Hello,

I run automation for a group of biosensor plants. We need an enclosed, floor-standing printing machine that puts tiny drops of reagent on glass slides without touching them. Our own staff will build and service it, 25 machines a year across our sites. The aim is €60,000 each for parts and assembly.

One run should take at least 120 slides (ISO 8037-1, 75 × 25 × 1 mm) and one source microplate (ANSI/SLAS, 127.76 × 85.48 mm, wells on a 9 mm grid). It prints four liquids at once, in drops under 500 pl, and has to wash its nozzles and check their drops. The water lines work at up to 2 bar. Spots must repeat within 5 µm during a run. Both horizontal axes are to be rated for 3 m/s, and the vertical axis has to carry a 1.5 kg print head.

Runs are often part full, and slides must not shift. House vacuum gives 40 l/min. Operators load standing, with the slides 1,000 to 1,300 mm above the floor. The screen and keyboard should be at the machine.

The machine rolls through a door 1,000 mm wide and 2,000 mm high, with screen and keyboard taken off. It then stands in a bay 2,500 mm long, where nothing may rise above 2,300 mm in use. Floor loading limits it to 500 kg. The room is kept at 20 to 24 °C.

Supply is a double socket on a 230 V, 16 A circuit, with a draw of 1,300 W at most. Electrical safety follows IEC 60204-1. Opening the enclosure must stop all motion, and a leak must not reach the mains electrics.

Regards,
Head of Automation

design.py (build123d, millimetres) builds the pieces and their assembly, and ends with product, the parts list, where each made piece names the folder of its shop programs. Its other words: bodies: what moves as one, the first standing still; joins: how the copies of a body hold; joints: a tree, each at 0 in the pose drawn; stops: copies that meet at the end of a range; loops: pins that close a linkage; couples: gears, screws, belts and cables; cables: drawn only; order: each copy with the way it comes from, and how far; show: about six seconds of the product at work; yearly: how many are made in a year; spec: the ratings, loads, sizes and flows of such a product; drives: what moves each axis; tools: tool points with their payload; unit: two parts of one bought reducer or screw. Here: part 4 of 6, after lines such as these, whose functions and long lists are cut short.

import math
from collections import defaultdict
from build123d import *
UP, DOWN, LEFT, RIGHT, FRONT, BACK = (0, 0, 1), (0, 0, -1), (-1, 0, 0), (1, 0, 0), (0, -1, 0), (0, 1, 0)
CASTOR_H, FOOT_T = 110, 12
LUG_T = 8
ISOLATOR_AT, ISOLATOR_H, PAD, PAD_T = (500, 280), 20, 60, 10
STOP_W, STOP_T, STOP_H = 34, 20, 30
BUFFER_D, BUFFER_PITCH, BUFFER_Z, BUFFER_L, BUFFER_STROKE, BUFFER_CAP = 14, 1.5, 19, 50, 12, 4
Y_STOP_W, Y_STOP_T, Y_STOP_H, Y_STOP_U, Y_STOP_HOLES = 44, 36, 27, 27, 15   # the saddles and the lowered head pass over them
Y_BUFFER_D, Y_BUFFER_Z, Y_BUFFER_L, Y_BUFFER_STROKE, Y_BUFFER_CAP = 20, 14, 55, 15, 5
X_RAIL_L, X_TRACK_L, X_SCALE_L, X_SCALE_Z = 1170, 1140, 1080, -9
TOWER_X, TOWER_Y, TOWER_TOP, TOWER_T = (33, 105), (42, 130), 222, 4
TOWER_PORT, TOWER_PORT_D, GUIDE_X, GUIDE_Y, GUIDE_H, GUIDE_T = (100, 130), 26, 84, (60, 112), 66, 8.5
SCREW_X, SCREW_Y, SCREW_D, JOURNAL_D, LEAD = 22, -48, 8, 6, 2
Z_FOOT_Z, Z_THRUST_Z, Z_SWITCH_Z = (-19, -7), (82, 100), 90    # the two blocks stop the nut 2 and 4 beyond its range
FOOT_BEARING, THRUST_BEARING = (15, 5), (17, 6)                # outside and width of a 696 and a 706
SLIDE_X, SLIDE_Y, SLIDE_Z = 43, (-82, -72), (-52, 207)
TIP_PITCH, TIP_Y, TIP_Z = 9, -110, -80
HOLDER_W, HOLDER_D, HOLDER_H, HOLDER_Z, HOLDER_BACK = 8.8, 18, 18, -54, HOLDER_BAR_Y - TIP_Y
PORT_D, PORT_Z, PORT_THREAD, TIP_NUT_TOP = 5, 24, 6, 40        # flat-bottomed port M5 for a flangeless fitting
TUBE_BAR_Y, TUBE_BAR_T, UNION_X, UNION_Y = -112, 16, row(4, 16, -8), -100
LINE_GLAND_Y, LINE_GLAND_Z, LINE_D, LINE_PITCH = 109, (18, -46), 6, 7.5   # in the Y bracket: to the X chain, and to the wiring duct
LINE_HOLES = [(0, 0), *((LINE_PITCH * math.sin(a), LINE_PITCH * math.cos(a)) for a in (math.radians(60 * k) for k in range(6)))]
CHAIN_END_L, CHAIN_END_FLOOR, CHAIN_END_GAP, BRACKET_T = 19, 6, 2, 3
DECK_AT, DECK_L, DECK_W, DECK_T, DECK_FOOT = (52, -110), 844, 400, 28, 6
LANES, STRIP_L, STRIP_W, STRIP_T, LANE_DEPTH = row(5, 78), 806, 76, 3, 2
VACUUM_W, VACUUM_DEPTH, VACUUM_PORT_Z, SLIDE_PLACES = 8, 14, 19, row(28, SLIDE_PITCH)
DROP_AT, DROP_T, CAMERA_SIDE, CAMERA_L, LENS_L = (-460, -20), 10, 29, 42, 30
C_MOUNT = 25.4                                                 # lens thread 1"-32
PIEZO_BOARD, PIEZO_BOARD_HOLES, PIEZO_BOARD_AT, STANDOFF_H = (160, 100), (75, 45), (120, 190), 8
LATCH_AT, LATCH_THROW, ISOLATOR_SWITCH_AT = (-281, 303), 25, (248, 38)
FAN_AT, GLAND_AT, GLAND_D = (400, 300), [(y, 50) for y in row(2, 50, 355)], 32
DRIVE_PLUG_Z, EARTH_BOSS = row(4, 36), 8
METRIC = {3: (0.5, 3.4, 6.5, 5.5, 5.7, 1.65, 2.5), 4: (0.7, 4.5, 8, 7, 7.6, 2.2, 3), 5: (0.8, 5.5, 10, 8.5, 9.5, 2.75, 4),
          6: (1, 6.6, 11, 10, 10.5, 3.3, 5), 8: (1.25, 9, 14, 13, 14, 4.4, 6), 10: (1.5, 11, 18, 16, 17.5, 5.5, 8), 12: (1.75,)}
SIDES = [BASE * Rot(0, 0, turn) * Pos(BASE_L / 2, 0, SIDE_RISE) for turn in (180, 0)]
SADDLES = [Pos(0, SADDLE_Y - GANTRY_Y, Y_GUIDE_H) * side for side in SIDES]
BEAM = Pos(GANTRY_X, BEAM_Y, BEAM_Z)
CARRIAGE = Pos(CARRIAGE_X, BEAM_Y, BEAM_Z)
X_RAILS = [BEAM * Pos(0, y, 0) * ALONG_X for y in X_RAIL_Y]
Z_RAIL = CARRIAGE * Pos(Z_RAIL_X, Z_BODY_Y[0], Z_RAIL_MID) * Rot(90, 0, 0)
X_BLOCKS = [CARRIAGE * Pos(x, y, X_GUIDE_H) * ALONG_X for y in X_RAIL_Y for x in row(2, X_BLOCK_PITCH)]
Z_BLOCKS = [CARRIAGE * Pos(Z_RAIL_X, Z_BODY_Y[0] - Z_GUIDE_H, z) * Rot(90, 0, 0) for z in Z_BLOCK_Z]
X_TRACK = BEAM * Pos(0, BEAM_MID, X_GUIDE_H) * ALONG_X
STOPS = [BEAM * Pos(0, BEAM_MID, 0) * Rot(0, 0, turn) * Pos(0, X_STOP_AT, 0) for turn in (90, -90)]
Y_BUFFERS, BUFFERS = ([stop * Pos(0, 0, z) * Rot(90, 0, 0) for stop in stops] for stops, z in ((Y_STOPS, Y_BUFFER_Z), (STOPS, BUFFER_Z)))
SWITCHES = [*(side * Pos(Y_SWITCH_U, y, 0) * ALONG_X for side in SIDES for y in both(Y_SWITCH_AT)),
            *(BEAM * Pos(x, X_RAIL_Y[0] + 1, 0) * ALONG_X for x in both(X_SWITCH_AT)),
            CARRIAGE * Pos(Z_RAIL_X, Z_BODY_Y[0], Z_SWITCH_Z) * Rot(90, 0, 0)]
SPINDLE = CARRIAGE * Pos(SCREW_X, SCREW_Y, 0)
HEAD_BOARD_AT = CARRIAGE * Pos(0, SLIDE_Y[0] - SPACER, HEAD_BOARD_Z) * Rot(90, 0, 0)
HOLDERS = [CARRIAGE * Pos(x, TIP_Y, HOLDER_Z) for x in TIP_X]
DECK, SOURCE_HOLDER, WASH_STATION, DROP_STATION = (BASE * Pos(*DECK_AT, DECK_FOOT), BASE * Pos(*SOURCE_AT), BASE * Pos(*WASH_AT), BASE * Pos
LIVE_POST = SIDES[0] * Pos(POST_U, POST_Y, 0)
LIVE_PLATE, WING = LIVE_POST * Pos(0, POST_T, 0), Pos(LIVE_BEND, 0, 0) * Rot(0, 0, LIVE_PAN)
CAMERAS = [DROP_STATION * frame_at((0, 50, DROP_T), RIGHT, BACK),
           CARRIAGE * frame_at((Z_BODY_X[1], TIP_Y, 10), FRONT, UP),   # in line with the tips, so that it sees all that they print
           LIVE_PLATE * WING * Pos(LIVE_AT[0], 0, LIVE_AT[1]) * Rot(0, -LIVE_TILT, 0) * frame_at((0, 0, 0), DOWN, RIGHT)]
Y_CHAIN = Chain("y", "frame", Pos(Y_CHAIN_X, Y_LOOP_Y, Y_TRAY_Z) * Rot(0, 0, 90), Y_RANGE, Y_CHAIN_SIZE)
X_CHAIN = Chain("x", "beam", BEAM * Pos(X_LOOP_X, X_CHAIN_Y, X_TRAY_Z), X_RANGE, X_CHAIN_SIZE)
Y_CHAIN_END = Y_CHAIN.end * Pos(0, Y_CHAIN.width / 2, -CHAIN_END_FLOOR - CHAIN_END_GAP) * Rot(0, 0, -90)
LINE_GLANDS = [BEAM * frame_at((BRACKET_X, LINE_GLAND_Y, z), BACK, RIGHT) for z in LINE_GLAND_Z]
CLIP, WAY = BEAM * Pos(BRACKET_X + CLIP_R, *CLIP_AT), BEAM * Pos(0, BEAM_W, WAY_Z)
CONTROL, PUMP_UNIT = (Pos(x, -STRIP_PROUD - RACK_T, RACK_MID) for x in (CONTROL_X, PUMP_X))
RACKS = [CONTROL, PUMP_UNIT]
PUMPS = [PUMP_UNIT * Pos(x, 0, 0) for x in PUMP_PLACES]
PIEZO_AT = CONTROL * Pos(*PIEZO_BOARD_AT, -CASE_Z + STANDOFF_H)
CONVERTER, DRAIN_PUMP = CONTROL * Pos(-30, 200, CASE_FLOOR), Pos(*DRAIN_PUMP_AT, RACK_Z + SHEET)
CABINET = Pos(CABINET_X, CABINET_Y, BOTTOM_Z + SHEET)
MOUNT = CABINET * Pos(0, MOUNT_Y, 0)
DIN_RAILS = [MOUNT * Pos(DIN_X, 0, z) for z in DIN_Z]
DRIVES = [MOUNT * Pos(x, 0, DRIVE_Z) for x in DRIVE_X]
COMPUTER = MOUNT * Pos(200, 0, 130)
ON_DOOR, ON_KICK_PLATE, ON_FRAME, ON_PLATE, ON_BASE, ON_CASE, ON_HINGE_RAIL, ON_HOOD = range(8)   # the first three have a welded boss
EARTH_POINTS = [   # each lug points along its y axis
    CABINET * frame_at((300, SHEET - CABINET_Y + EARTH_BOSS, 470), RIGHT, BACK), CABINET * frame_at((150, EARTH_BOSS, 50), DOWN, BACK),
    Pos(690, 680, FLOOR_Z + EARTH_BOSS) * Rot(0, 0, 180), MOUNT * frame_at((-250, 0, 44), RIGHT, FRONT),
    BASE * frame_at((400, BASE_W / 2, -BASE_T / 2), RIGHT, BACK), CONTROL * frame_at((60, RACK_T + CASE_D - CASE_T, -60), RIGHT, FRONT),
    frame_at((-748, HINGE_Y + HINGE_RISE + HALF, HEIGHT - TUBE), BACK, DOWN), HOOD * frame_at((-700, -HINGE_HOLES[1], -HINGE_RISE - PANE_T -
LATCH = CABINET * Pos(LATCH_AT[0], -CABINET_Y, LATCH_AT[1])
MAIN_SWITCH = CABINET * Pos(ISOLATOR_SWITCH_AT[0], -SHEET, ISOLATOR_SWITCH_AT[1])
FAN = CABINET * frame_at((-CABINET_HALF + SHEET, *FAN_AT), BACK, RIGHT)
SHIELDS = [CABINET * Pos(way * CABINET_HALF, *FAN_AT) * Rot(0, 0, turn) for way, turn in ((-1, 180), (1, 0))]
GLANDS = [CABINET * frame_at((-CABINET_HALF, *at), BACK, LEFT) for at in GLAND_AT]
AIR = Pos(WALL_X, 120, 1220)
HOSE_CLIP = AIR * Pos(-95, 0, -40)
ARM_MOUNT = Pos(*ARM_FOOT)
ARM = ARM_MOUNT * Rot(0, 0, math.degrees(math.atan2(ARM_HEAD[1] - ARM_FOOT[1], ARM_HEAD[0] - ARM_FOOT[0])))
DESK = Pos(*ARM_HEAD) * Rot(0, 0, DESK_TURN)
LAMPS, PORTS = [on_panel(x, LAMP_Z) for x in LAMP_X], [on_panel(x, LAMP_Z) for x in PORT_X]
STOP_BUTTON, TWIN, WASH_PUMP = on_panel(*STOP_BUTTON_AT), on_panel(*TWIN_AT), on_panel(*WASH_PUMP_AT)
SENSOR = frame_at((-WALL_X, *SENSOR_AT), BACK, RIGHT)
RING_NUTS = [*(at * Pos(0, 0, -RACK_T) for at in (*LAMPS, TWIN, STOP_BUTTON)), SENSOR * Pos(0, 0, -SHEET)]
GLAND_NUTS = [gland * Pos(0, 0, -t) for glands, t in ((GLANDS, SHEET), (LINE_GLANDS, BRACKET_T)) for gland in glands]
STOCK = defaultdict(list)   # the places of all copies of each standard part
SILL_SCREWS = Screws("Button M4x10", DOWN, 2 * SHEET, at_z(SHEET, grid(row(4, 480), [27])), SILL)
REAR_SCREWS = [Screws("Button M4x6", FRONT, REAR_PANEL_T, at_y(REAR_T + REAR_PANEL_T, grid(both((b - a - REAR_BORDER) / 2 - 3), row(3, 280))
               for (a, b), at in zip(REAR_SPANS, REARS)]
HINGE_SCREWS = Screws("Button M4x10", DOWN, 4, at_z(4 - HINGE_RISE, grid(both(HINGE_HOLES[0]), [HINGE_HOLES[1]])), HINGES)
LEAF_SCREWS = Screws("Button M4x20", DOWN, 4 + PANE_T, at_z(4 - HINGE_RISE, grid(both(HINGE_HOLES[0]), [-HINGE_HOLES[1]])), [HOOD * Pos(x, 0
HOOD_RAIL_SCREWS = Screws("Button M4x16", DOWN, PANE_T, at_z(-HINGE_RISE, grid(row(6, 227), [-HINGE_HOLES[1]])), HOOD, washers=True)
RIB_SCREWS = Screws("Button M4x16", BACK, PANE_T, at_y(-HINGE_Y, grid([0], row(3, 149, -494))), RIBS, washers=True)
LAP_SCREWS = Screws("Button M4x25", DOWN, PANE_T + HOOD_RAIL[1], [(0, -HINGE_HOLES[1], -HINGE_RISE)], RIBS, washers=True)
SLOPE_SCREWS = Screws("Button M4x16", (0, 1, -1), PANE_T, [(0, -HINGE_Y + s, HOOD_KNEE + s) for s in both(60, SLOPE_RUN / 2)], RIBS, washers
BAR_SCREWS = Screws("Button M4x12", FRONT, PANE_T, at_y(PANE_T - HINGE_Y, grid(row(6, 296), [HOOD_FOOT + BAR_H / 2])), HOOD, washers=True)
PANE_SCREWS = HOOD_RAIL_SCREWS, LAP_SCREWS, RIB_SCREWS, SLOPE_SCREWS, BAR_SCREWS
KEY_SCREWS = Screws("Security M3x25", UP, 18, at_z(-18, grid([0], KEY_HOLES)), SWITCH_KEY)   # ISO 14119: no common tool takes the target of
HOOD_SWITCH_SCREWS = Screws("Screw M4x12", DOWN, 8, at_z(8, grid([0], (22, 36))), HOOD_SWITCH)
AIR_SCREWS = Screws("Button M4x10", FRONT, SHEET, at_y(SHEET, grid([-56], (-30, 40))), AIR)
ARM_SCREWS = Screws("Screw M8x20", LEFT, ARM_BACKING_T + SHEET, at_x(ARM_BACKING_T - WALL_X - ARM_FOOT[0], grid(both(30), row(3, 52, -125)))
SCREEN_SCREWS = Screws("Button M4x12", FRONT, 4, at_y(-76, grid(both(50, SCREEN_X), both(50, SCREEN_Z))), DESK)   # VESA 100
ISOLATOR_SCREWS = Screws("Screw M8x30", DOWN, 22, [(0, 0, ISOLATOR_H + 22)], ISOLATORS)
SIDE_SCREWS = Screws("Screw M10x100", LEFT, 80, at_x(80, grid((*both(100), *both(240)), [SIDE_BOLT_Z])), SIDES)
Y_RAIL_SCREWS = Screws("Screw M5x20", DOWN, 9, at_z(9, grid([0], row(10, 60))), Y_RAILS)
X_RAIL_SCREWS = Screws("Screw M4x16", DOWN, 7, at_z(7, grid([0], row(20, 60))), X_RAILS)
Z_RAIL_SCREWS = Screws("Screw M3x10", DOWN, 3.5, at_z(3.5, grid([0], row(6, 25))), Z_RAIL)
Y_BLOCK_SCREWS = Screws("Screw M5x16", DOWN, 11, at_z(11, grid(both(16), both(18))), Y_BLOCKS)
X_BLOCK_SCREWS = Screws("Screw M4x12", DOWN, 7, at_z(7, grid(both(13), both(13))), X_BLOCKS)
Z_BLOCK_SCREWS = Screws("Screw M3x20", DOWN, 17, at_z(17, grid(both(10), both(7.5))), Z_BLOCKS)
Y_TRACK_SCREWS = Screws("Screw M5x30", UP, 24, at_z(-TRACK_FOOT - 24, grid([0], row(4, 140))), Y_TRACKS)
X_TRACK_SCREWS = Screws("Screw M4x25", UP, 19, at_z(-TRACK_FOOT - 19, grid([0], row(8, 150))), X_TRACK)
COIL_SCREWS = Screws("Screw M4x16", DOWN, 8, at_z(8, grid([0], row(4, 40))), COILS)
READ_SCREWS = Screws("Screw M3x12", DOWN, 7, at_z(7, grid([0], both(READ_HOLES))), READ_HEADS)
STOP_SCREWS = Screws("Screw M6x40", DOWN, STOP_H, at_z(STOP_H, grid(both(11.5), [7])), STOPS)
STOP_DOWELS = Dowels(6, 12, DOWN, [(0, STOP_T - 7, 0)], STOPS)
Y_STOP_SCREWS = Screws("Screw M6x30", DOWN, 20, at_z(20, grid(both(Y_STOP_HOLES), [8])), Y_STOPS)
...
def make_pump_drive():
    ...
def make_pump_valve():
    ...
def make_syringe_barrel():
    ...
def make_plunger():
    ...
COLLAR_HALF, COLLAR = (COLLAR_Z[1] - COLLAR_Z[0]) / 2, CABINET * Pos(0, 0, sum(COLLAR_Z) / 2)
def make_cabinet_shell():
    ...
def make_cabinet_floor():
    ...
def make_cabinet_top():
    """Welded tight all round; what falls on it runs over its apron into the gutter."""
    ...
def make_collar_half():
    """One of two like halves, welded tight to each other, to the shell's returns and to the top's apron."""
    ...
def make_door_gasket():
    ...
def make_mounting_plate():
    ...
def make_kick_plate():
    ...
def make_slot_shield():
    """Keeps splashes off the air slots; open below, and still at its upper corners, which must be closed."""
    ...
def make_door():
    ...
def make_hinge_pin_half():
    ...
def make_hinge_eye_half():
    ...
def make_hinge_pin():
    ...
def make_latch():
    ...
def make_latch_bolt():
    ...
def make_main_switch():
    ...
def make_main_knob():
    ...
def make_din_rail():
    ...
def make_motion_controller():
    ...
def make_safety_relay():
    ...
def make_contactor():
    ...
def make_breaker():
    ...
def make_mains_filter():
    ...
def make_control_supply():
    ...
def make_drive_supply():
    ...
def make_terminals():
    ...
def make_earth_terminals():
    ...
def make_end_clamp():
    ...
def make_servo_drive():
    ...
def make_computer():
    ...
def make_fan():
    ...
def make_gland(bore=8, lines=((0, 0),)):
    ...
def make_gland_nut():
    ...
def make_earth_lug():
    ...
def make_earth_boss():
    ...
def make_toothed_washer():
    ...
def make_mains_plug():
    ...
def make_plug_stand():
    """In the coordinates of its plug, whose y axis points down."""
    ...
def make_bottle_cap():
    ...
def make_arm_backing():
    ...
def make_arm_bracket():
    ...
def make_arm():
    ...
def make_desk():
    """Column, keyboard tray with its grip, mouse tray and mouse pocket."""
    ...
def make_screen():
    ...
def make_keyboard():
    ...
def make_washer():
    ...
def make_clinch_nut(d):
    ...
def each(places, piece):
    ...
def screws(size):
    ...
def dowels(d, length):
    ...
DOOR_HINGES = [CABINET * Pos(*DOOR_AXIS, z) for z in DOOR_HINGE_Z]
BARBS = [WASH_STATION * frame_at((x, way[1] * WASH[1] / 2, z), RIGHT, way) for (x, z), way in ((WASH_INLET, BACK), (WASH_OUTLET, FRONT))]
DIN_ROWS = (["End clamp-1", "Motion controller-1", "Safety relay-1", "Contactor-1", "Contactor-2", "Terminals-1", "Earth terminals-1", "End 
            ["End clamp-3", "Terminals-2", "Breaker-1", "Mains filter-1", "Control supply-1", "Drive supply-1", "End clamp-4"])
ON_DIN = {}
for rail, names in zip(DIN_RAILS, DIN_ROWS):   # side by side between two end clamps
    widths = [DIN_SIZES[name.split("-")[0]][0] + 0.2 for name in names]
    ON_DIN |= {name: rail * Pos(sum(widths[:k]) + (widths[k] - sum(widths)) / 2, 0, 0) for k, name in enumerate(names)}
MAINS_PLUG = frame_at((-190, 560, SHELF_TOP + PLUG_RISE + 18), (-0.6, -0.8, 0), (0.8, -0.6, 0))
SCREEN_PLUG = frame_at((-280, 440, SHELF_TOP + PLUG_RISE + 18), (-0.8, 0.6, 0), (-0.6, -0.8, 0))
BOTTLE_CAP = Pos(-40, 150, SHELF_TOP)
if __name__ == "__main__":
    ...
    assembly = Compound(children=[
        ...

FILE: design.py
        *each(Y_BUFFERS, make_buffer(Y_BUFFER_D, Y_STOP_T, Y_BUFFER_NOSE, Y_BUFFER_STROKE, rod=6)),  # Y buffer
        *each(Y_BUFFERS, make_buffer_rod(Y_BUFFER_NOSE, Y_BUFFER_L, Y_BUFFER_CAP, cap_d=17, rod=6)),  # Y buffer rod
        *each(Y_BUFFERS, make_buffer_nut(Y_BUFFER_D, across=24)),  # Y buffer nut
        *each(STOPS, make_end_stop()),  # End stop
        *each(BUFFERS, make_buffer()),  # Buffer
        *each(BUFFERS, make_buffer_rod()),  # Buffer rod
        *each(BUFFERS, make_buffer_nut()),  # Buffer nut
        *each(SWITCHES, make_limit_switch()),  # Limit switch
        *each(SADDLES, make_saddle()),  # Saddle
        Y_CHAIN.foot * make_y_chain_foot(),  # Y chain foot-1
        *each(Y_CHAIN.links, make_y_link()),  # Y link
        Y_CHAIN_END * make_y_chain_end(),  # Y chain end-1
        SIDES[1] * make_y_tray(),  # Y tray-1
        BEAM * make_y_bracket(),  # Y bracket-1
        *each(LINE_GLANDS, make_gland(LINE_D, LINE_HOLES)),  # Line gland
        CLIP * make_cable_clip(),  # Cable clip-1
        BEAM * make_beam(),  # Beam-1
        *each(X_RAILS, make_x_rail()),  # X rail
        *each(X_BLOCKS, make_x_block()),  # X block
        X_TRACK * make_x_track(),  # X track-1
        BEAM * Pos(0, 0, X_SCALE_Z) * make_x_scale(),  # X scale-1
        BEAM * make_x_tray(),  # X tray-1
        BEAM * make_x_fence(),  # X fence-1
        WAY * make_wiring_duct(),  # Wiring duct-1
        WAY * make_duct_lid(),  # Duct lid-1
        X_CHAIN.foot * make_x_chain_foot(),  # X chain foot-1
        *each(X_CHAIN.links, make_x_link()),  # X link
        X_CHAIN.end * make_x_chain_end(),  # X chain end-1
        CARRIAGE * make_carriage(),  # Carriage-1
        CARRIAGE * make_tower(),  # Tower-1
        CARRIAGE * Pos(TOWER_X[1] - TOWER_T, *TOWER_PORT) * Rot(0, 90, 0) * make_grommet(TOWER_PORT_D, TOWER_T),  # Tower grommet-1
        CARRIAGE * make_junction_block(),  # Junction block-1
        *each([CARRIAGE * Pos(GUIDE_X, y, TOWER_TOP) for y in GUIDE_Y], make_guide_post()),  # Guide post
        *each([GUIDE, GUIDE * Rot(180, 0, 0)], make_guide_bar()),  # Guide bar
        CARRIAGE * make_z_body(),  # Z body-1
        CARRIAGE * make_camera_arm(),  # Camera arm-1
        Z_RAIL * make_z_rail(),  # Z rail-1
        *each(Z_BLOCKS, make_z_block()),  # Z block
        SPINDLE * make_foot_block(),  # Foot block-1
        SPINDLE * make_thrust_block(),  # Thrust block-1
        SPINDLE * make_bearing_cap(),  # Bearing cap-1
        SPINDLE * Pos(0, 0, FOOT_SEAT) * make_foot_inner_ring(),  # Foot inner ring-1
        SPINDLE * Pos(0, 0, FOOT_SEAT) * make_foot_outer_ring(),  # Foot outer ring-1
        *each([SPINDLE * Pos(0, 0, THRUST_SEAT + z) for z in (0, THRUST_BEARING[1])], make_thrust_inner_ring()),  # Thrust inner ring
        *each([SPINDLE * Pos(0, 0, THRUST_SEAT + z) for z in (0, THRUST_BEARING[1])], make_thrust_outer_ring()),  # Thrust outer ring
        SPINDLE * make_ball_screw(),  # Ball screw-1
        SPINDLE * make_ball_nut(),  # Ball nut-1
        SPINDLE * Pos(0, 0, Z_THRUST_Z[1]) * make_locknut(),  # Locknut-1
        SPINDLE * make_coupling(),  # Coupling-1
        CARRIAGE * make_motor_plate(),  # Motor plate-1
        SPINDLE * make_z_motor(),  # Z motor-1
        SPINDLE * make_z_rotor(),  # Z rotor-1
        SPINDLE * make_z_brake(),  # Z brake-1
        SPINDLE * make_z_encoder(),  # Z encoder-1
        CARRIAGE * make_z_saddle(),  # Z saddle-1
        CARRIAGE * make_slide(),  # Slide-1
        CARRIAGE * make_holder_bar(),  # Holder bar-1
        *each(HOLDERS, make_holder()),  # Holder
        *each(HOLDERS, make_sleeve()),  # Sleeve
        *each(HOLDERS, make_piezo_tube()),  # Piezo tube
        *each([holder * Pos(0, 0, TIP_Z - HOLDER_Z) for holder in HOLDERS], make_capillary()),  # Capillary
        *each(HOLDERS, make_tip_nut()),  # Tip nut
        HEAD_BOARD_AT * make_head_board(),  # Head board-1
        *each([place * Pos(0, 0, -HEAD_BOARD_SCREWS.grip) for place in HEAD_BOARD_SCREWS.places], make_spacer()),  # Spacer
        CARRIAGE * make_head_cover(),  # Head cover-1
        CARRIAGE * make_head_plug(),  # Head plug-1
        CARRIAGE * make_tube_bar(),  # Tube bar-1
        *each([CARRIAGE * Pos(x, UNION_Y, SLIDE_Z[1]) for x in UNION_X], make_union()),  # Union
        *each(CAMERAS, make_camera()),  # Camera
        CAMERAS[0] * make_lens(),  # Drop lens-1
        CAMERAS[1] * make_lens(),  # Lens-1
        CAMERAS[2] * make_lens(),  # Live lens-1
        CAMERAS[1] * make_ring_light(),  # Ring light-1
        LIVE_POST * make_live_post(),  # Live post-1
        LIVE_PLATE * make_live_plate(),  # Live plate-1
        DECK * make_deck(),  # Deck-1
        *each([DECK * Pos(0, y, DECK_T - LANE_DEPTH) for y in LANES], make_target_strip()),  # Target strip
        *each([DECK * Pos(*point, -DECK_FOOT) for point in DECK_POINTS], make_deck_foot()),  # Deck foot
        *each([DECK * Pos(DECK_L / 2, y, VACUUM_PORT_Z) * Rot(0, 90, 0) for y in LANES], make_vacuum_tee()),  # Vacuum tee
        SOURCE_HOLDER * make_source_holder(),  # Source holder-1
        WASH_STATION * make_wash_station(),  # Wash station-1
        *each(BARBS, make_hose_barb()),  # Hose barb
        DROP_STATION * make_drop_station(),  # Drop station-1
        DROP_STATION * STROBE_AT * make_strobe(),  # Strobe-1
        AIR * make_air_bracket(),  # Air bracket-1
        HOSE_CLIP * make_hose_clip(),  # Hose clip-1
        AIR * make_air_unit(),  # Air unit-1
        AIR * make_air_gauge(),  # Air gauge-1
        AIR * make_air_display(),  # Air display-1
        AIR * make_air_valve(),  # Air valve-1
        SENSOR * make_humidity_sensor(),  # Humidity sensor-1
        CONTROL * make_control_front(),  # Control front-1
        CONTROL * make_control_tray(),  # Control tray-1
        *each(RACKS, make_case_lid()),  # Case lid
        *each(HANDLES, make_handle()),  # Handle
        LAMPS[0] * make_lamp(),  # Green lamp-1
        LAMPS[1] * make_lamp(),  # Amber lamp-1
        LAMPS[2] * make_lamp(),  # Red lamp-1
        STOP_BUTTON * make_stop_collar(),  # Stop collar-1
        STOP_BUTTON * make_stop_mushroom(),  # Stop mushroom-1
        TWIN * make_twin_button(),  # Twin button-1
        TWIN * make_twin_key(),  # On key-1
        TWIN * Rot(0, 0, 180) * make_twin_key(),  # Off key-1
        *each(RING_NUTS, make_ring_nut()),  # Ring nut
        *each(PORTS, make_port()),  # Port
        WASH_PUMP * make_wash_pump(),  # Wash pump-1
        WASH_PUMP * make_wash_rotor(),  # Wash rotor-1
        PIEZO_AT * make_piezo_board(),  # Piezo board-1
        *each([place * Pos(0, 0, -PIEZO_SCREWS.grip - STANDOFF_H) for place in PIEZO_SCREWS.places], make_standoff()),  # Standoff
        CONVERTER * make_piezo_supply(),  # Piezo supply-1
        DRAIN_PUMP * make_drain_pump(),  # Drain pump-1
        PUMP_UNIT * make_pump_front(),  # Pump front-1
        PUMP_UNIT * make_pump_panel(),  # Pump panel-1
        PUMP_UNIT * make_pump_tray(),  # Pump tray-1
        *each(PUMPS, make_pump_drive()),  # Pump drive
        *each(PUMPS, make_pump_valve()),  # Pump valve
        *each(PUMPS, make_syringe_barrel()),  # Syringe barrel
        *each(PUMPS, make_plunger()),  # Plunger
        CABINET * make_cabinet_shell(),  # Cabinet shell-1
        CABINET * make_cabinet_floor(),  # Cabinet floor-1
        CABINET * make_cabinet_top(),  # Cabinet top-1
        *each([COLLAR, COLLAR * Rot(0, 180, 0)], make_collar_half()),  # Collar half
        COLLAR * make_door_gasket(),  # Door gasket-1
        MOUNT * make_mounting_plate(),  # Mounting plate-1
        CABINET * make_kick_plate(),  # Kick plate-1
        *each(SHIELDS, make_slot_shield()),  # Slot shield
        CABINET * make_door(),  # Door-1
        *each(DOOR_HINGES, make_hinge_pin_half()),  # Hinge pin half
        *each(DOOR_HINGES, make_hinge_eye_half()),  # Hinge eye half
        *each(DOOR_HINGES, make_hinge_pin()),  # Hinge pin
        LATCH * make_latch(),  # Latch-1
        LATCH * Pos(-LATCH_THROW, 0, 0) * make_latch_bolt(),  # Latch bolt-1
        MAIN_SWITCH * make_main_switch(),  # Main switch-1
        MAIN_SWITCH * make_main_knob(),  # Main knob-1
        *each(DIN_RAILS, make_din_rail()),  # DIN rail
        ON_DIN["Motion controller-1"] * make_motion_controller(),  # Motion controller-1
        ON_DIN["Safety relay-1"] * make_safety_relay(),  # Safety relay-1
        *each([ON_DIN["Contactor-1"], ON_DIN["Contactor-2"]], make_contactor()),  # Contactor
        *each([ON_DIN["Terminals-1"], ON_DIN["Terminals-2"]], make_terminals()),  # Terminals
        ON_DIN["Earth terminals-1"] * make_earth_terminals(),  # Earth terminals-1
        ON_DIN["Breaker-1"] * make_breaker(),  # Breaker-1
        ON_DIN["Mains filter-1"] * make_mains_filter(),  # Mains filter-1
        ON_DIN["Control supply-1"] * make_control_supply(),  # Control supply-1
        ON_DIN["Drive supply-1"] * make_drive_supply(),  # Drive supply-1
        *each([ON_DIN[f"End clamp-{n}"] for n in (1, 2, 3, 4)], make_end_clamp()),  # End clamp
        *each(DRIVES, make_servo_drive()),  # Servo drive
        COMPUTER * make_computer(),  # Computer-1
        FAN * make_fan(),  # Fan-1
        *each(GLANDS, make_gland()),  # Gland
        *each(GLAND_NUTS, make_gland_nut()),  # Gland nut
        *each([point * Pos(0, 0, -EARTH_BOSS) for point in EARTH_POINTS[:3]], make_earth_boss()),  # Earth boss
        *each(EARTH_POINTS, make_toothed_washer()),  # Toothed washer
        *each(EARTH_POINTS, make_earth_lug()),  # Earth lug
        *each([MAINS_PLUG, SCREEN_PLUG], make_mains_plug()),  # Mains plug
        *each([MAINS_PLUG, SCREEN_PLUG], make_plug_stand()),  # Plug stand
        BOTTLE_CAP * make_bottle_cap(),  # Bottle cap-1
        ARM_MOUNT * make_arm_backing(),  # Arm backing-1
        ARM_MOUNT * make_arm_bracket(),  # Arm bracket-1
        ARM * make_arm(),  # Arm-1
        DESK * make_desk(),  # Desk-1
        DESK * make_screen(),  # Screen-1
        DESK * make_keyboard(),  # Keyboard-1
        *screws("Button M3x6"),  # Button M3x6
        *screws("Button M3x8"),  # Button M3x8
        *screws("Button M3x10"),  # Button M3x10
        *screws("Button M4x6"),  # Button M4x6
        *screws("Button M4x8"),  # Button M4x8
        *screws("Button M4x10"),  # Button M4x10
        *screws("Button M4x12"),  # Button M4x12
        *screws("Button M4x16"),  # Button M4x16
        *screws("Button M4x20"),  # Button M4x20
        *screws("Button M4x25"),  # Button M4x25
        *screws("Button M5x8"),  # Button M5x8
        *screws("Button M5x12"),  # Button M5x12
        *screws("Button M6x12"),  # Button M6x12
        *screws("Screw M3x8"),  # Screw M3x8
        *screws("Screw M3x10"),  # Screw M3x10
        *screws("Screw M3x12"),  # Screw M3x12
        *screws("Screw M3x20"),  # Screw M3x20
        *screws("Screw M4x8"),  # Screw M4x8
        *screws("Screw M4x10"),  # Screw M4x10
        *screws("Screw M4x12"),  # Screw M4x12
        *screws("Screw M4x16"),  # Screw M4x16
        *screws("Screw M4x25"),  # Screw M4x25
        *screws("Screw M4x40"),  # Screw M4x40
        *screws("Screw M5x12"),  # Screw M5x12
        *screws("Screw M5x16"),  # Screw M5x16
        *screws("Screw M5x20"),  # Screw M5x20
        *screws("Screw M5x30"),  # Screw M5x30
        *screws("Screw M6x12"),  # Screw M6x12
        *screws("Screw M6x30"),  # Screw M6x30
        *screws("Screw M6x40"),  # Screw M6x40
        *screws("Screw M8x20"),  # Screw M8x20
        *screws("Screw M8x30"),  # Screw M8x30
        *screws("Screw M8x70"),  # Screw M8x70
        *screws("Screw M10x100"),  # Screw M10x100
        *screws("Security M3x25"),  # Security M3x25
        *dowels(6, 12),  # Dowel 6x12
        *dowels(6, 20),  # Dowel 6x20

        *each(STOCK["Washer M4"], make_washer()),  # Washer M4
        *each(STOCK["Clinch nut M3"], make_clinch_nut(3)),  # Clinch nut M3
        *each(STOCK["Clinch nut M4"], make_clinch_nut(4)),  # Clinch nut M4
        *each(STOCK["Clinch nut M6"], make_clinch_nut(6)),  # Clinch nut M6
    ])

# ---------------------------------------------------------------- pieces

STEEL, PLATE, ALU, ALU_SHEET = "mild steel S235", "steel DC01", "aluminium 6061-T6", "aluminium 5052-H32"
FRAME_GREY, ANODISED, CABINET_GREY, WHITE = "#3e3f42 paint", "#2c2c30 anodised", "#cfcdca paint", "#f4f4f6 paint"
BLACK, GREY, RED, YELLOW, PALE = "#1c1c1e plastic", "#8d9094 plastic", "#d01e18 plastic", "#f2d016 plastic", "#f2f2f0 plastic"
MADE = [
    (STEEL, FRAME_GREY, "Front post, Slope, Roof tube, Rear post, Cross rail, Sill rail, Hinge rail, Side rail, Rack post, Cabinet post, Mullion, "
                        "Foot plate, Isolator pad, Strut lug, Rack strip, Left rear frame, Right rear frame, Arm backing"),
    (PLATE, FRAME_GREY, "Bottom shelf, Rack shelf, Floor, Roof, Y tray, Air bracket, Left wall, Right wall, Left skirt, Right skirt, Plug stand"),
    (PLATE, "#1cb9d6 paint", "Sill"),
    (PLATE, CABINET_GREY, "Cabinet shell, Cabinet floor, Cabinet top, Collar half, Mounting plate, Kick plate, Door, Slot shield"),
    (PLATE, "#d6d6d8 paint", "Left rear panel, Right rear panel"),
    ("acrylic", "#8fa3ae clear", "Hood pane"),
    (ALU, ANODISED, "Hood rib, Hood rail, Side beam, End stop, Y stop, Saddle, Beam, Carriage, Z body, Foot block, Thrust block, Motor plate, Z saddle, "
                    "Slide, Holder bar, Drop station, Deck foot, Camera arm, Live post"),
    (ALU, "#4c4c52 anodised", "Deck, Source holder"),
    (ALU, "#404044 paint", "Base"),
    (ALU, "aluminium", "Hood bar, Guide post, Tube bar, Target strip"),
    (ALU_SHEET, ANODISED, "Y bracket, X tray, X fence, Tower, Pump panel, Bearing cap"),
    (ALU_SHEET, "aluminium", "Slot cap, Live plate, Head cover, Control tray, Pump tray, Case lid"),
    (ALU_SHEET, WHITE, "Control front, Pump front"),
    ("acetal (POM)", BLACK, "Holder, Wash station"),
    ("acetal (POM)", PALE, "Guide bar"),
    ("brass C360", "gold", "Sleeve"),
    ("FR4", "green", "Head board, Piezo board"),
]


def thread(male, d, pitch, start, end, y=0):
    return {"male": male, "d": d, "pitch": pitch, "from": [0, y, start], "to": [0, y, end]}


def bought(name, finish, material, grams, threads=()):
    return {"bought": name, "finish": finish, "material": material, "grams": grams, "threads": list(threads)}


LINEAR_MOTOR = "ironless linear motor 72 V, 75 N at 4 A, 225 N peak, 15 V per m/s"
Z_MOTOR = "servo motor 42 mm, 72 V, 0.2 N m, 0.6 N m peak, with power-off brake 24 V and encoder"
SYRINGE_PUMP = "syringe pump actuator 24 V 20 W, stepper motor and lead screw, 30 mm, 70 N, with three-port valve and driver"
CASTOR, STRUT, HINGE = "levelling castor, 250 kg, wheel 63, stem M12", "gas spring 300 N, stroke 140, the left one with a locking sleeve", "butt hinge 40 x 64"
ABSORBER = "hydraulic shock absorber M14 x 1.5, stroke 12, 31 J, 50 J in an emergency, to 5 m/s"
Y_ABSORBER = "hydraulic shock absorber M20 x 1.5, stroke 15, 65 J, 150 J in an emergency, to 5 m/s"
BALL_SCREW, PERISTALTIC = "ball screw 8 x 2, ends machined", "peristaltic pump with gear motor 24 V 5 W"
AIR_UNIT, CAMERA = "vacuum regulator with filter, gauge, switch and hand valve", "CCD camera 29 x 29, 1/2 inch sensor, USB 5 V 2 W"
MONITOR_ARM, DOOR_HINGE, SLIDE_LATCH = "monitor and keyboard wall arm with torque hinges and swing stops", "weld-on hinge 40 with loose pin", "flush slide latch with detent and key lock"
STOP_SWITCH, TWIN_SWITCH = "emergency stop switch 22 mm, two break contacts, 24 V", "twin push button switch 22 mm, 24 V"
MAIN, HOOD_SAFETY = "main switch 230 V 20 A, two poles", "coded safety switch 24 V, two channels, on within 12 mm"
WIDE_CHAIN, NARROW_CHAIN = "energy chain 84 x 34, pitch 31, ends with brass inserts and tie combs", "energy chain 32 x 28, pitch 26, ends with brass inserts and tie combs"
NECK, LENS_THREAD = [thread(True, 22, 1.5, 0, -14)], [thread(True, C_MOUNT, 0.8, 0, 4, -CAMERA_SIDE / 2)]
BOUGHT = {
    "Sill seal": bought("hollow sponge sealing strip 20 x 10", "black rubber", "foam rubber EPDM", 90),
    "Hinge seal": bought("hollow sponge sealing strip 16 x 16 with a corner lip", "black rubber", "foam rubber EPDM", 100),
    "Side seal": bought("self-adhesive sealing lip 15 x 2", "black rubber", "rubber EPDM", 30),
    "Door gasket": bought("sponge edge seal 8 x 10 for sheet of 2, joined into a frame", "black rubber", "foam rubber EPDM", 75),
    "Grommet": bought("cable grommet 60", "black rubber", "rubber EPDM", 6), "Tower grommet": bought("cable grommet 26", "black rubber", "rubber EPDM", 3),
    "Hose grommet": bought("cable grommet 24", "black rubber", "rubber EPDM", 2), "Case grommet": bought("cable grommet 40", "black rubber", "rubber EPDM", 4),
    "Castor stem": bought(CASTOR, PALE, "steel", 300, [thread(True, 12, 1.75, FOOT_T, 0)]),
    "Castor body": bought(CASTOR, WHITE, "aluminium", 550),
    "Castor foot": bought(CASTOR, "#7a1512 plastic", "PA6", 200),
    "Castor wheel": bought(CASTOR, BLACK, "PA6", 110),
    "Bar plug": bought("ribbed tube end plug 40 x 25", PALE, "HDPE", 4),
    "Fixed leaf": bought(HINGE, BLACK, "zinc", 35), "Moving leaf": bought(HINGE, BLACK, "zinc", 35),
    "Strut sleeve": bought(STRUT, "#d01e18 paint", "steel", 78),
    "Strut rod": bought(STRUT, "chrome", "steel", 60), "Strut tube": bought(STRUT, "black paint", "steel", 110),
    "Strut pin": bought("shoulder screw ISO 7379 8 x 16", "steel", "steel", 13, [thread(True, 6, 1, 0, -LUG_T)]),
    "Hood switch": bought(HOOD_SAFETY, YELLOW, "PBT-GF30", 60), "Switch key": bought("coded target with two screw holes", YELLOW, "PBT-GF30", 16),
    "Security M3x25": bought("security screw M3 x 25, button head with pin", "steel", "steel", 1.3, [thread(True, 3, METRIC[3][0], 0, -25)]),
    "Isolator": bought("vibration isolator 40 x 20, M8, 130 kg", "black paint", "steel", 70, [thread(True, 8, 1.25, 0, 1 - PAD_T), *ISOLATOR_SCREWS.threads(11)]),
    "Y rail": bought("linear guide size 20", "steel", "steel", 1330), "Y block": bought("linear guide size 20", "steel", "steel", 300, Y_BLOCK_SCREWS.threads(6.5)),
    "X rail": bought("linear guide size 15", "steel", "steel", 1460), "X block": bought("linear guide size 15", "steel", "steel", 150, X_BLOCK_SCREWS.threads(6.5)),
    "Z rail": bought("linear guide size 12", "steel", "steel", 88), "Z block": bought("linear guide size 12", "steel", "steel", 34, Z_BLOCK_SCREWS.threads(4)),
    "Y track": bought(LINEAR_MOTOR, "blackened steel", "steel", 3300, Y_TRACK_SCREWS.threads(8)),
    "X track": bought(LINEAR_MOTOR, "blackened steel", "steel", 6700, X_TRACK_SCREWS.threads(8)),
    "Coil": bought(LINEAR_MOTOR, BLACK, "aluminium", 260, COIL_SCREWS.threads(10)),
    "Y scale": bought("tape scale 20 um, self-adhesive, 460", "steel", "steel", 18), "X scale": bought("tape scale 20 um, self-adhesive, 1080", "chrome", "steel", 42),
    "Read head": bought("optical read head 5 V, 0.1 um", GREY, "aluminium", 14, READ_SCREWS.threads(7)),
    "Buffer": bought(ABSORBER, "blackened steel", "steel", 52, [thread(True, BUFFER_D, BUFFER_PITCH, BUFFER_NOSE, -STOP_T)]), "Buffer rod": bought(ABSORBER, "steel", "steel", 6),
    "Buffer nut": bought("thin nut M14 x 1.5", "blackened steel", "steel", 7, [thread(False, BUFFER_D, BUFFER_PITCH, 6, 0)]),
    "Y buffer": bought(Y_ABSORBER, "blackened steel", "steel", 135, [thread(True, Y_BUFFER_D, BUFFER_PITCH, Y_BUFFER_NOSE, -Y_STOP_T)]), "Y buffer rod": bought(Y_ABSORBER, "steel", "steel", 15),
    "Y buffer nut": bought("thin nut M20 x 1.5", "blackened steel", "steel", 9, [thread(False, Y_BUFFER_D, BUFFER_PITCH, 6, 0)]),
    "Limit switch": bought("inductive proximity sensor 24 V, 4 mm on any metal", "#7a1a22 plastic", "PBT-GF30", 20),
    "Y link": bought(WIDE_CHAIN, BLACK, "PA6-GF30", 32), "Y chain foot": bought(WIDE_CHAIN, BLACK, "PA6-GF30", 36),
    "Y chain end": bought(WIDE_CHAIN, BLACK, "PA6-GF30", 70, Y_END_SCREWS.threads(CHAIN_END_FLOOR)),
    "X link": bought(NARROW_CHAIN, BLACK, "PA6-GF30", 8), "X chain foot": bought(NARROW_CHAIN, BLACK, "PA6-GF30", 12),
    "X chain end": bought(NARROW_CHAIN, BLACK, "PA6-GF30", 20, X_END_SCREWS.threads(4.5)),
    "Wiring duct": bought("slotted wiring duct 25 x 25, 1140", BLACK, "PVC", 150), "Duct lid": bought("snap-on lid for wiring duct 25, 1140", BLACK, "PVC", 60),
    "Line gland": bought("split cable gland M32 with a clamping insert for seven lines of 3 to 6", BLACK, "PA6", 28, [thread(True, GLAND_D, 1.5, 0, -12)]),
    "Cable clip": bought("P-clip for a cable of 6", BLACK, "PA6", 1), "Hose clip": bought("self-adhesive stand-off clip for tube 6", PALE, "PA6", 3),
    "Junction block": bought("terminal strip with six keyed sockets", "#2f7d4a plastic", "PA6 V0", 60, JUNCTION_SCREWS.threads(8)),
    "Foot inner ring": bought("BEARING 696", "steel", "steel", 1.3), "Foot outer ring": bought("BEARING 696", "steel", "steel", 2.6),
    "Thrust inner ring": bought("angular contact bearing 706", "steel", "steel", 2), "Thrust outer ring": bought("angular contact bearing 706", "steel", "steel", 4),
    "Ball screw": bought(BALL_SCREW, "steel", "steel", 48, [thread(True, JOURNAL_D, 0.75, Z_THRUST_Z[1], Z_THRUST_Z[1] + 6)]),
    "Ball nut": bought(BALL_SCREW, "steel", "steel", 26), "Locknut": {"bought": "ISO4035 M6x0.75"},
    "Coupling": bought("bellows coupling with clamp hubs, 5 to 5", "aluminium", "aluminium", 14),
    "Z motor": bought(Z_MOTOR, "black paint", "steel", 280, MOTOR_SCREWS.threads(5.5)), "Z rotor": bought(Z_MOTOR, "steel", "steel", 90),
    "Z brake": bought(Z_MOTOR, "blackened steel", "steel", 120), "Z encoder": bought(Z_MOTOR, BLACK, "PBT-GF30", 20),
    "Piezo tube": bought("piezo ceramic tube 2 x 16, 150 V, poled for a positive drive, in an insulating jacket 3 x 23, with two leads", GREY, "ceramic", 0.4),
    "Tip nut": bought("flangeless nut M5 with ferrule for tube 1.6", PALE, "PTFE", 0.6, [thread(True, PORT_D, METRIC[PORT_D][0], *TIP_NUT_THREAD)]),
    "Capillary": bought("borosilicate glass capillary 1 x 54, orifice 80 um", "clear", "glass", 0.05),
    "Spacer": bought("spacer 3.2 x 6 x 5", "brass", "brass", 0.8),
    "Head plug": bought("hooded connector, 15 poles", "aluminium", "zinc", 45),
    "Union": bought("flangeless union M6 for tube 1.6", PALE, "PTFE", 2, [thread(True, 6, 1, 0, -12)]),
    "Camera": bought(CAMERA, "aluminium", "aluminium", 80, [*CAMERA_SCREWS.threads(5.5), thread(False, C_MOUNT, 0.8, 0, 6, -CAMERA_SIDE / 2)]),
    "Lens": bought("C-mount lens 25 mm, focus from 70 mm", "black paint", "aluminium", 45, [*LENS_THREAD, thread(False, 20, 0.5, -LENS_L, 3 - LENS_L, -CAMERA_SIDE / 2)]),
    "Ring light": bought("LED ring light 38, 5 V 0.5 W, for filter thread M20 x 0.5", "black paint", "aluminium", 20, [thread(True, 20, 0.5, -LENS_L, 2.5 - LENS_L, -CAMERA_SIDE / 2)]),
    "Live lens": bought("C-mount wide-angle lens 3.5 mm for a 1/2 inch sensor, focus from 100 mm", "black paint", "aluminium", 60, LENS_THREAD),
    "Drop lens": bought("C-mount macro lens 1x, working distance 30", "black paint", "aluminium", 45, LENS_THREAD),
    "Vacuum tee": bought("push-in tee M5 for tube 6", "#2a55b8 plastic", "PBT-GF30", 5, [thread(True, 5, 0.8, 0, -5)]),
    "Hose barb": bought("hose barb M5", PALE, "PP", 1, [thread(True, 5, 0.8, 0, -6)]),
    "Strobe": {"bought": "LED 5"},
    "Air unit": bought(AIR_UNIT, "#3a3a3c paint", "aluminium", 420, AIR_SCREWS.threads(10)), "Air gauge": bought(AIR_UNIT, "#d8d8d8 plastic", "ABS", 40),
    "Air display": bought(AIR_UNIT, PALE, "PC", 4), "Air valve": bought(AIR_UNIT, "#2a3fc0 plastic", "PBT-GF30", 30),
    "Humidity sensor": bought("humidity sensor 24 V, M22", "#505052 plastic", "PC", 70, NECK),
    "Handle": bought("bow handle 112", WHITE, "aluminium", 40, HANDLE_SCREWS.threads(9)),
    "Green lamp": bought("pilot lamp 22 mm, 24 V, green", "#1d7a32 plastic", "PC", 18, NECK),
    "Amber lamp": bought("pilot lamp 22 mm, 24 V, amber", "#e08a14 plastic", "PC", 18, NECK),
    "Red lamp": bought("pilot lamp 22 mm, 24 V, red", "#a01428 plastic", "PC", 18, NECK),
    "Stop collar": bought(STOP_SWITCH, YELLOW, "PA6 V0", 50, NECK), "Stop mushroom": bought(STOP_SWITCH, RED, "PA6 V0", 15),
    "Twin button": bought(TWIN_SWITCH, "#d8d8d8 plastic", "PA6 V0", 35, NECK),
    "On key": bought(TWIN_SWITCH, "#58a890 plastic", "PC", 2), "Off key": bought(TWIN_SWITCH, "#e2606a plastic", "PC", 2),
    "Ring nut": bought("ring nut M22 x 1.5", BLACK, "PA6", 2, [thread(False, 22, 1.5, 0, -6)]),
    "Port": bought("push-in hose port M6", "#d0d0d4 plastic", "PP", 2, [thread(True, 6, 1, 0, -8)]),
    "Wash pump": bought(PERISTALTIC, "#c4c4cc plastic", "PC", 210, WASH_PUMP_SCREWS.threads(7)), "Wash rotor": bought(PERISTALTIC, "#b0b0ba plastic", "acetal (POM)", 20),
    "Standoff": {"bought": "STANDOFF M3x8"},
    "Piezo supply": bought("DC converter 24 V to 150 V, 10 W", "aluminium", "aluminium", 160, CONVERTER_SCREWS.threads(6)),
    "Drain pump": bought("diaphragm pump 24 V 6 W", BLACK, "PP", 190, DRAIN_PUMP_SCREWS.threads(6)),
    "Pump drive": bought(SYRINGE_PUMP, "black paint", "aluminium", 720, PUMP_SCREWS.threads(7)), "Pump valve": bought(SYRINGE_PUMP, PALE, "PTFE", 35),
    "Syringe barrel": bought(SYRINGE_PUMP, "clear", "glass", 5), "Plunger": bought(SYRINGE_PUMP, "steel", "steel", 25),
    "Hinge pin half": bought(DOOR_HINGE, CABINET_GREY, STEEL, 35), "Hinge eye half": bought(DOOR_HINGE, CABINET_GREY, STEEL, 17), "Hinge pin": bought(DOOR_HINGE, "zinc steel", STEEL, 10),
    "Latch": bought(SLIDE_LATCH, BLACK, "PA6-GF30", 45), "Latch bolt": bought(SLIDE_LATCH, BLACK, "PA6-GF30", 8),
    "Main switch": bought(MAIN, "#f0b428 plastic", "PA6 V0", 120, MAIN_SWITCH_SCREWS.threads(7.5)), "Main knob": bought(MAIN, RED, "PA6 V0", 30),
    "DIN rail": bought("DIN rail 35 x 7.5, 380", "zinc steel", "steel", 125),
    "Motion controller": bought("motion controller, four axes, 24 V 10 W, clip for DIN rail", GREY, "PC-ABS V0", 500),
    "Safety relay": bought("safety relay 24 V, two channels, monitored reset, three instant and two delayed contacts 6 A, clip for DIN rail", YELLOW, "PA6 V0", 360),
    "Contactor": bought("contactor 230 V 20 A with mirror contact, coil 24 V, clip for DIN rail", GREY, "PA6 V0", 300),
    "Terminals": bought("ten two-level terminal blocks 4 mm2 with DC fuses 5 x 20, clip for DIN rail", "#9aa0a6 plastic", "PA6 V0", 220),
    "Earth terminals": bought("six earth terminal blocks 4 mm2, clip for DIN rail", "#5a9a28 plastic", "PA6 V0", 130),
    "Earth boss": bought("weld-on earth boss M4", "copper", STEEL, 12, [thread(False, 4, 0.7, EARTH_BOSS, 0)]),
    "End clamp": bought("end clamp, screw clip for DIN rail", "#9aa0a6 plastic", "PA6 V0", 12),
    "Breaker": bought("circuit breaker (fuse) 230 V 16 A with 30 mA residual current trip, two poles, clip for DIN rail", PALE, "PA6 V0", 240),
    "Mains filter": bought("mains filter 230 V 16 A, clip for DIN rail", "aluminium", "aluminium", 450),
    "Control supply": bought("power supply 230 V to 24 V 240 W, clip for DIN rail", "aluminium", "aluminium", 900),
    "Drive supply": bought("power supply 230 V to 72 V 960 W, 1440 W peak, clip for DIN rail", "aluminium", "aluminium", 2400),
    "Servo drive": bought("servo amplifier 72 V, 5 A, 15 A peak, logic 24 V, with quick stop, safe torque off, short-circuit braking, braking resistor and brake output", "#30343a paint", "aluminium", 800),
    "Computer": bought("fanless computer 24 V 45 W", "#30343a paint", "aluminium", 2600),
    "Fan": bought("fan 120, 24 V 3 W", BLACK, "PBT-GF30", 160, FAN_SCREWS.threads(12)),
    "Gland": bought("split cable gland M32 with cord clamp for 7 to 8", GREY, "PA6", 28, [thread(True, GLAND_D, 1.5, 0, -12)]),
    "Gland nut": bought("split lock nut M32 x 1.5", GREY, "PA6", 5, [thread(False, GLAND_D, 1.5, 0, -7)]),
    "Earth lug": bought("earth ring terminal M4", "tin", "copper", 3), "Toothed washer": bought("toothed lock washer for M4", "zinc steel", "steel", 0.2),
    "Mains plug": bought("mains plug 230 V 16 A, earthed", BLACK, "PVC", 60),
    "Bottle cap": bought("bottle cap GL 45 with two hose ports", "#2a6ac0 plastic", "PP", 22),
    "Arm bracket": bought(MONITOR_ARM, "aluminium", "aluminium", 1100, ARM_SCREWS.threads(14)), "Arm": bought(MONITOR_ARM, "aluminium", "aluminium", 3200),
    "Desk": bought(MONITOR_ARM, "#323236 plastic", "aluminium", 5200),
    "Screen": bought("monitor 19 inch, 230 V 25 W, with its own switch, fuse and earthed inlet, and a USB hub", "#202024 plastic", "ABS", 3300, SCREEN_SCREWS.threads(10)),
    "Keyboard": bought("keyboard, USB", "#3c3c40 plastic", "ABS", 650),
}
STANDARDS = {"Screw": "ISO4762", "Button": "ISO7380", "Dowel": "ISO2338", "Clinch": "CLINCH", "Washer": "NYLON"}
PIECES = {name: {"folder": name.lower().replace(" ", "_"), "material": material, "finish": finish} for material, finish, names in MADE for name in names.split(", ")}
PIECES |= BOUGHT | {name: {"bought": f"{STANDARDS[name.split()[0]]} {name.split()[-1]}"} for name in STOCK if name not in BOUGHT}
PIECES["Button M5x8"]["finish"] = "steel"
for name, d, z, t in (("End stop", BUFFER_D, BUFFER_Z, STOP_T), ("Y stop", Y_BUFFER_D, Y_BUFFER_Z, Y_STOP_T)):
    PIECES[name]["threads"] = [{"male": False, "d": d, "pitch": BUFFER_PITCH, "from": [0, 0, z], "to": [0, t, z]}]


def c(piece, *numbers):
    """Copies of a piece by number; without a number, the first."""
    return [f"{piece}-{n}" for n in numbers or [1]]


def first(piece, count):
    return c(piece, *range(1, count + 1))


def one(*pieces):
    return [f"{piece}-1" for piece in pieces]


# ---------------------------------------------------------------- order of assembly


def put(copies, way, travel):
    return [{"put": copies, "from": list(way), "travel": travel}]


def lead(copies, *moves):
    return [{"put": copies, "path": [list(move) for move in moves]}]


def clip_together(links):
    """Each link's side plates are sprung open over the pins of the one before."""
    return [{"put": [link], "in_place": "opened"} for link in links]


def start(*copies):
    return [{"put": list(copies)}]


def toward(place, way=UP):
    return [round(v, 6) for v in (place * Pos(*way)).position - place.position]


def home(placed, travel):
    """Each copy goes in along its own axis; those that point the same way go in one step."""
    steps = defaultdict(list)
    for name, place in placed:
        steps[tuple(toward(place))].append(name)
    return [step for way, names in steps.items() for step in put(names, way, travel)]


def fit(pattern, *ks):
    return home(pattern.washers, 3) + home(pattern.of(*ks), pattern.length + 2)


def reach_in(pattern, away, *ks):
    """Screws that are brought in from the side, `away`, and then driven along their axis."""
    names, places = zip(*pattern.of(*ks))
    return lead(list(names), Vector(toward(places[0])) * 130, Vector(away) * 700)


def group(name, *steps):
    return [{"group": name, "steps": [step for some in steps for step in some]}]


def with_nuts(sheet):
    return group(sheet, start(sheet), home(NUTS[sheet], 5))


def earth(k):
    """Toothed washer, which bites through the coat, then lug and screw."""
    way = toward(EARTH_POINTS[k])
    return put(c("Toothed washer", k + 1), way, 10) + put(c("Earth lug", k + 1), way, 10) + fit(EARTH_SCREWS, k)


def side_frame(n):
    return group(f"side frame {n}", start(f"Front post-{n}"), put(c("Side rail", n, n + 2, n + 4), BACK, 20), put(c("Rear post", n), BACK, 20),
                 put(c("Slope", n), RIGHT, 50), put(c("Roof tube", n), RIGHT, 50), put(c("Foot plate", n, n + 2), DOWN, 20))


def saddle_unit(n):
    return group(f"saddle {n}", start(f"Saddle-{n}"), put(c("Coil", n) + c("Read head", n), DOWN, 30), fit(COIL_SCREWS, n - 1), fit(READ_SCREWS, n - 1),
                 put([BEAM_DOWELS.names[n - 1]], UP, 20))


def camera_unit(n):
    return group(f"camera {n}", start(f"Camera-{n}"), put(one(("Drop lens", "Lens", "Live lens")[n - 1]), toward(CAMERAS[n - 1], DOWN), 10))


def stop_unit(stop, buffer, n, place):
    way = toward(place)
    return group(f"{stop} {n}", start(f"{stop}-{n}"), put(c(buffer, n) + c(f"{buffer} rod", n), way, 40), put(c(f"{buffer} nut", n), way, 60))


def into_cabinet(copies, lift):
    """In through the collar, so far above their place, and down."""
    return lead(copies, (0, -200, 0), (0, 0, lift), (0, -420, 0))


def dispenser(n):
    return group(f"dispenser {n}", start(f"Sleeve-{n}"), put(c("Piezo tube", n), DOWN, 30), put(c("Capillary", n), DOWN, 60), put(c("Tip nut", n), UP, 10))


def castor_unit(n):
    return [f"Castor {part}-{n}" for part in ("stem", "body", "foot", "wheel")]


def rack_case(k, tray):
    return [*start(f"{tray}-1"), *put(c("Case grommet", k + 1), BACK, 10), *home(NUTS[f"{tray}-1"], 5)]


def rack_lid(k):
    return [*with_nuts(f"Case lid-{k + 1}"), *put([f"@Case lid-{k + 1}"], UP, 230), *fit(LID_SCREWS, k), *fit(CASE_SCREWS, 2 * k, 2 * k + 1)]


RINGS = list(zip(first("Ring nut", len(RING_NUTS)), [place * Rot(180, 0, 0) for place in RING_NUTS]))
PUMP_PARTS = "Pump drive", "Pump valve", "Syringe barrel", "Plunger"
FRAME_STEPS = [
    side_frame(1), put(["@side frame 1"], UP, 10), put(first("Cross rail", 6) + one("Sill rail", "Hinge rail"), RIGHT, 20), put(c("Side rail", 7, 8, 9, 10), UP, 50),
    with_nuts("Floor-1"), put(one("Bottom shelf", "Rack shelf") + ["@Floor-1"], RIGHT, 1700), side_frame(2), put(["@side frame 2"], RIGHT, 60),
    put(first("Rack post", 2) + one("Cabinet post"), FRONT, 50), put(one("Mullion"), BACK, 50), put(one("Roof"), UP, 20),
    put(one("Left wall", "Left skirt"), LEFT, 30), put(one("Right wall", "Right skirt"), RIGHT, 30), put(one("Left rear frame", "Right rear frame"), BACK, 30),
    put(first("Rack strip", 4), FRONT, 20), put(first("Strut lug", 2), FRONT, 120), put(first("Isolator pad", 4) + first("Plug stand", 2) + c("Earth boss", 3), UP, 20),
    lead(one("Air bracket"), (-40, 0, 0), (0, -300, 0)), lead(one("Arm backing"), (40, 0, 0), (0, -300, 0)),
    *(put(castor_unit(n), DOWN, 20) for n in (1, 2, 3, 4)), put(first("Grommet", 2) + first("Hose grommet", 2), UP, 10), put(c("Hose grommet", 3), RIGHT, 10), put(first("Isolator", 4), UP, 20),
    lead(one("Air unit", "Air gauge", "Air display", "Air valve"), (0, -10, 0), (-60, 0, 0), (0, -300, 0)), fit(AIR_SCREWS), put(one("Hose clip"), FRONT, 20),
    put(one("Hood switch"), UP, 10), fit(HOOD_SWITCH_SCREWS),
    earth(ON_FRAME), earth(ON_HINGE_RAIL), put(one("Drain pump"), UP, 20), fit(DRAIN_PUMP_SCREWS),
    lead(one("Humidity sensor"), (60, 0, 0), (0, -700, 0)), home(RINGS[5:], 20)]

CABINET_STEPS = [
    with_nuts("Cabinet floor-1"), with_nuts("Mounting plate-1"),
    group("cabinet", start("Cabinet shell-1"), home(NUTS["Cabinet shell-1"], 5), put(["@Cabinet floor-1"], DOWN, 40), put(["@Mounting plate-1"], UP, 560), put(one("Cabinet top"), UP, 20),
          put(c("Collar half", 1), FRONT, 20), put(c("Collar half", 2), FRONT, 20), put(first("Hinge pin half", 2), FRONT, 20), put(c("Grommet", 3), BACK, 10), put(first("DIN rail", 2), FRONT, 620), fit(DIN_SCREWS),
          *(into_cabinet(names[k:-1:2], 10) for names in DIN_ROWS for k in (1, 2)),
          *(lead(c("End clamp", n), (-slid, 0, 0), (0, -170, 0), (44, 0, 0), (0, -450, 0)) for n, slid in ((1, 16), (3, 37))), lead(c("End clamp", 2, 4), (46, 0, 0), (0, -620, 0)),
          put(first("Servo drive", 4), FRONT, 620), into_cabinet(one("Computer"), 60), fit(DRIVE_SCREWS), earth(ON_PLATE),
          put(one("Fan"), RIGHT, 40), fit(FAN_SCREWS), put(first("Gland", 2), LEFT, 20), put(first("Gland nut", 2), RIGHT, 15),
          group("kick plate", start("Kick plate-1"), put(c("Earth boss", 2), BACK, 10), earth(ON_KICK_PLATE),
                put(one("Main switch", "Main knob"), FRONT, 70), fit(MAIN_SWITCH_SCREWS)),
          put(["@kick plate"], FRONT, 70), fit(KICK_SCREWS), put(one("Door gasket"), FRONT, 20),
          group("door leaf", start("Door-1"), home(NUTS["Door-1"], 5), put(first("Hinge eye half", 2) + c("Earth boss", 1), BACK, 30), earth(ON_DOOR)),
          group("door", start("Latch-1", "Latch bolt-1"), [put(["@door leaf"], BACK, 60)[0] | {"aside": {"Latch bolt-1": [LATCH_THROW, 0, 0]}}], fit(LATCH_SCREWS)),
          lead(["@door"], (13, 0, 0), (0, -60, 0)), put(first("Hinge pin", 2), UP, 45)),
    put(["@cabinet"], BACK, 850), fit(CABINET_SCREWS),
    put(c("Slot shield", 1), LEFT, 950), put(c("Slot shield", 2), RIGHT, 60), fit(SHIELD_SCREWS)]   # they wouldn't pass the posts with the cabinet
HEAD_STEPS = [
    group("holders", start("Holder bar-1"), *(put(c("Holder", n), FRONT, 20) for n in (1, 2, 3, 4)), fit(HOLDER_SCREWS)),
    group("head", start("Slide-1"), put(one("Tube bar", "Head plug") + first("Spacer", 4), FRONT, 20), fit(TUBE_BAR_SCREWS), fit(PLUG_SCREWS), put(first("Union", 4), UP, 20),
          put(one("Head board"), FRONT, 20), fit(HEAD_BOARD_SCREWS), fit(HOLDER_BAR_DOWELS), put(["@holders"], FRONT, 20), fit(HOLDER_BAR_SCREWS))]
Z_STEPS = [
    group("nut saddle", start("Z saddle-1"), put(one("Ball screw", "Ball nut"), DOWN, 100), fit(NUT_SCREWS), put(one("Foot inner ring", "Foot outer ring"), DOWN, 10)),
    group("z motor", start("Motor plate-1"), put(one("Z motor", "Z rotor", "Z brake", "Z encoder"), UP, 30), fit(MOTOR_SCREWS)),
    *HEAD_STEPS,
    group("z unit", start("Z body-1"), fit(Z_BODY_DOWELS), put(c("Read head", 3), BACK, 20), fit(READ_SCREWS, 2),
          put(one("Z rail"), FRONT, 20), fit(Z_RAIL_SCREWS), put(first("Z block", 2), DOWN, 120), put(c("Limit switch", 7), FRONT, 20), fit(SWITCH_SCREWS, 6),
          put(["@nut saddle"], FRONT, 50), fit(Z_BLOCK_SCREWS), put(one("Foot block"), DOWN, 50), fit(Z_FOOT_SCREWS), put(one("Thrust block"), UP, 70), fit(THRUST_SCREWS),
          *(put(c("Thrust inner ring", n) + c("Thrust outer ring", n), UP, 60) for n in (1, 2)), put(one("Locknut"), UP, 50),
          put(one("Bearing cap"), UP, 50), fit(BEARING_CAP_SCREWS), put(one("Coupling"), UP, 40), put(["@z motor"], UP, 30), fit(MOTOR_PLATE_SCREWS),
          put(["@head"], FRONT, 20), fit(SLIDE_SCREWS), *map(dispenser, (1, 2, 3, 4)), put([f"@dispenser {n}" for n in (1, 2, 3, 4)], UP, 48),
          put(one("Head cover"), FRONT, 70), fit(COVER_SCREWS),
          group("head camera", start("Camera arm-1"), camera_unit(2), put(["@camera 2"], LEFT, 20), fit(CAMERA_SCREWS, 1), put(one("Ring light"), DOWN, 10)),
          put(["@head camera"], RIGHT, 50), fit(CAMERA_ARM_SCREWS))]
DECK_STEPS = [
    group("deck", start("Deck-1"), put(first("Target strip", 5), UP, 10), put(first("Vacuum tee", 5), RIGHT, 10), fit(DECK_FRONT_SCREWS)),
    put(first("Deck foot", 3), UP, 10), put(["@deck"], UP, 20), fit(DECK_SCREWS),
    group("wash", start("Wash station-1"), put(c("Hose barb", 1), BACK, 10), put(c("Hose barb", 2), FRONT, 10)), put(["@wash"], UP, 40), fit(WASH_SCREWS),
    group("drop check", start("Drop station-1"), put(one("Strobe"), FRONT, 10), camera_unit(1), put(["@camera 1"], UP, 30), fit(CAMERA_SCREWS, 0)),
    put(["@drop check"], UP, 40), fit(DROP_SCREWS), put(one("Source holder"), UP, 40), fit(SOURCE_SCREWS)]
STOP_UNITS = [step for stop, buffer, places in (("Y stop", "Y buffer", Y_BUFFERS), ("End stop", "Buffer", BUFFERS))
              for n, place in enumerate(places, 1) for step in stop_unit(stop, buffer, n, place)]
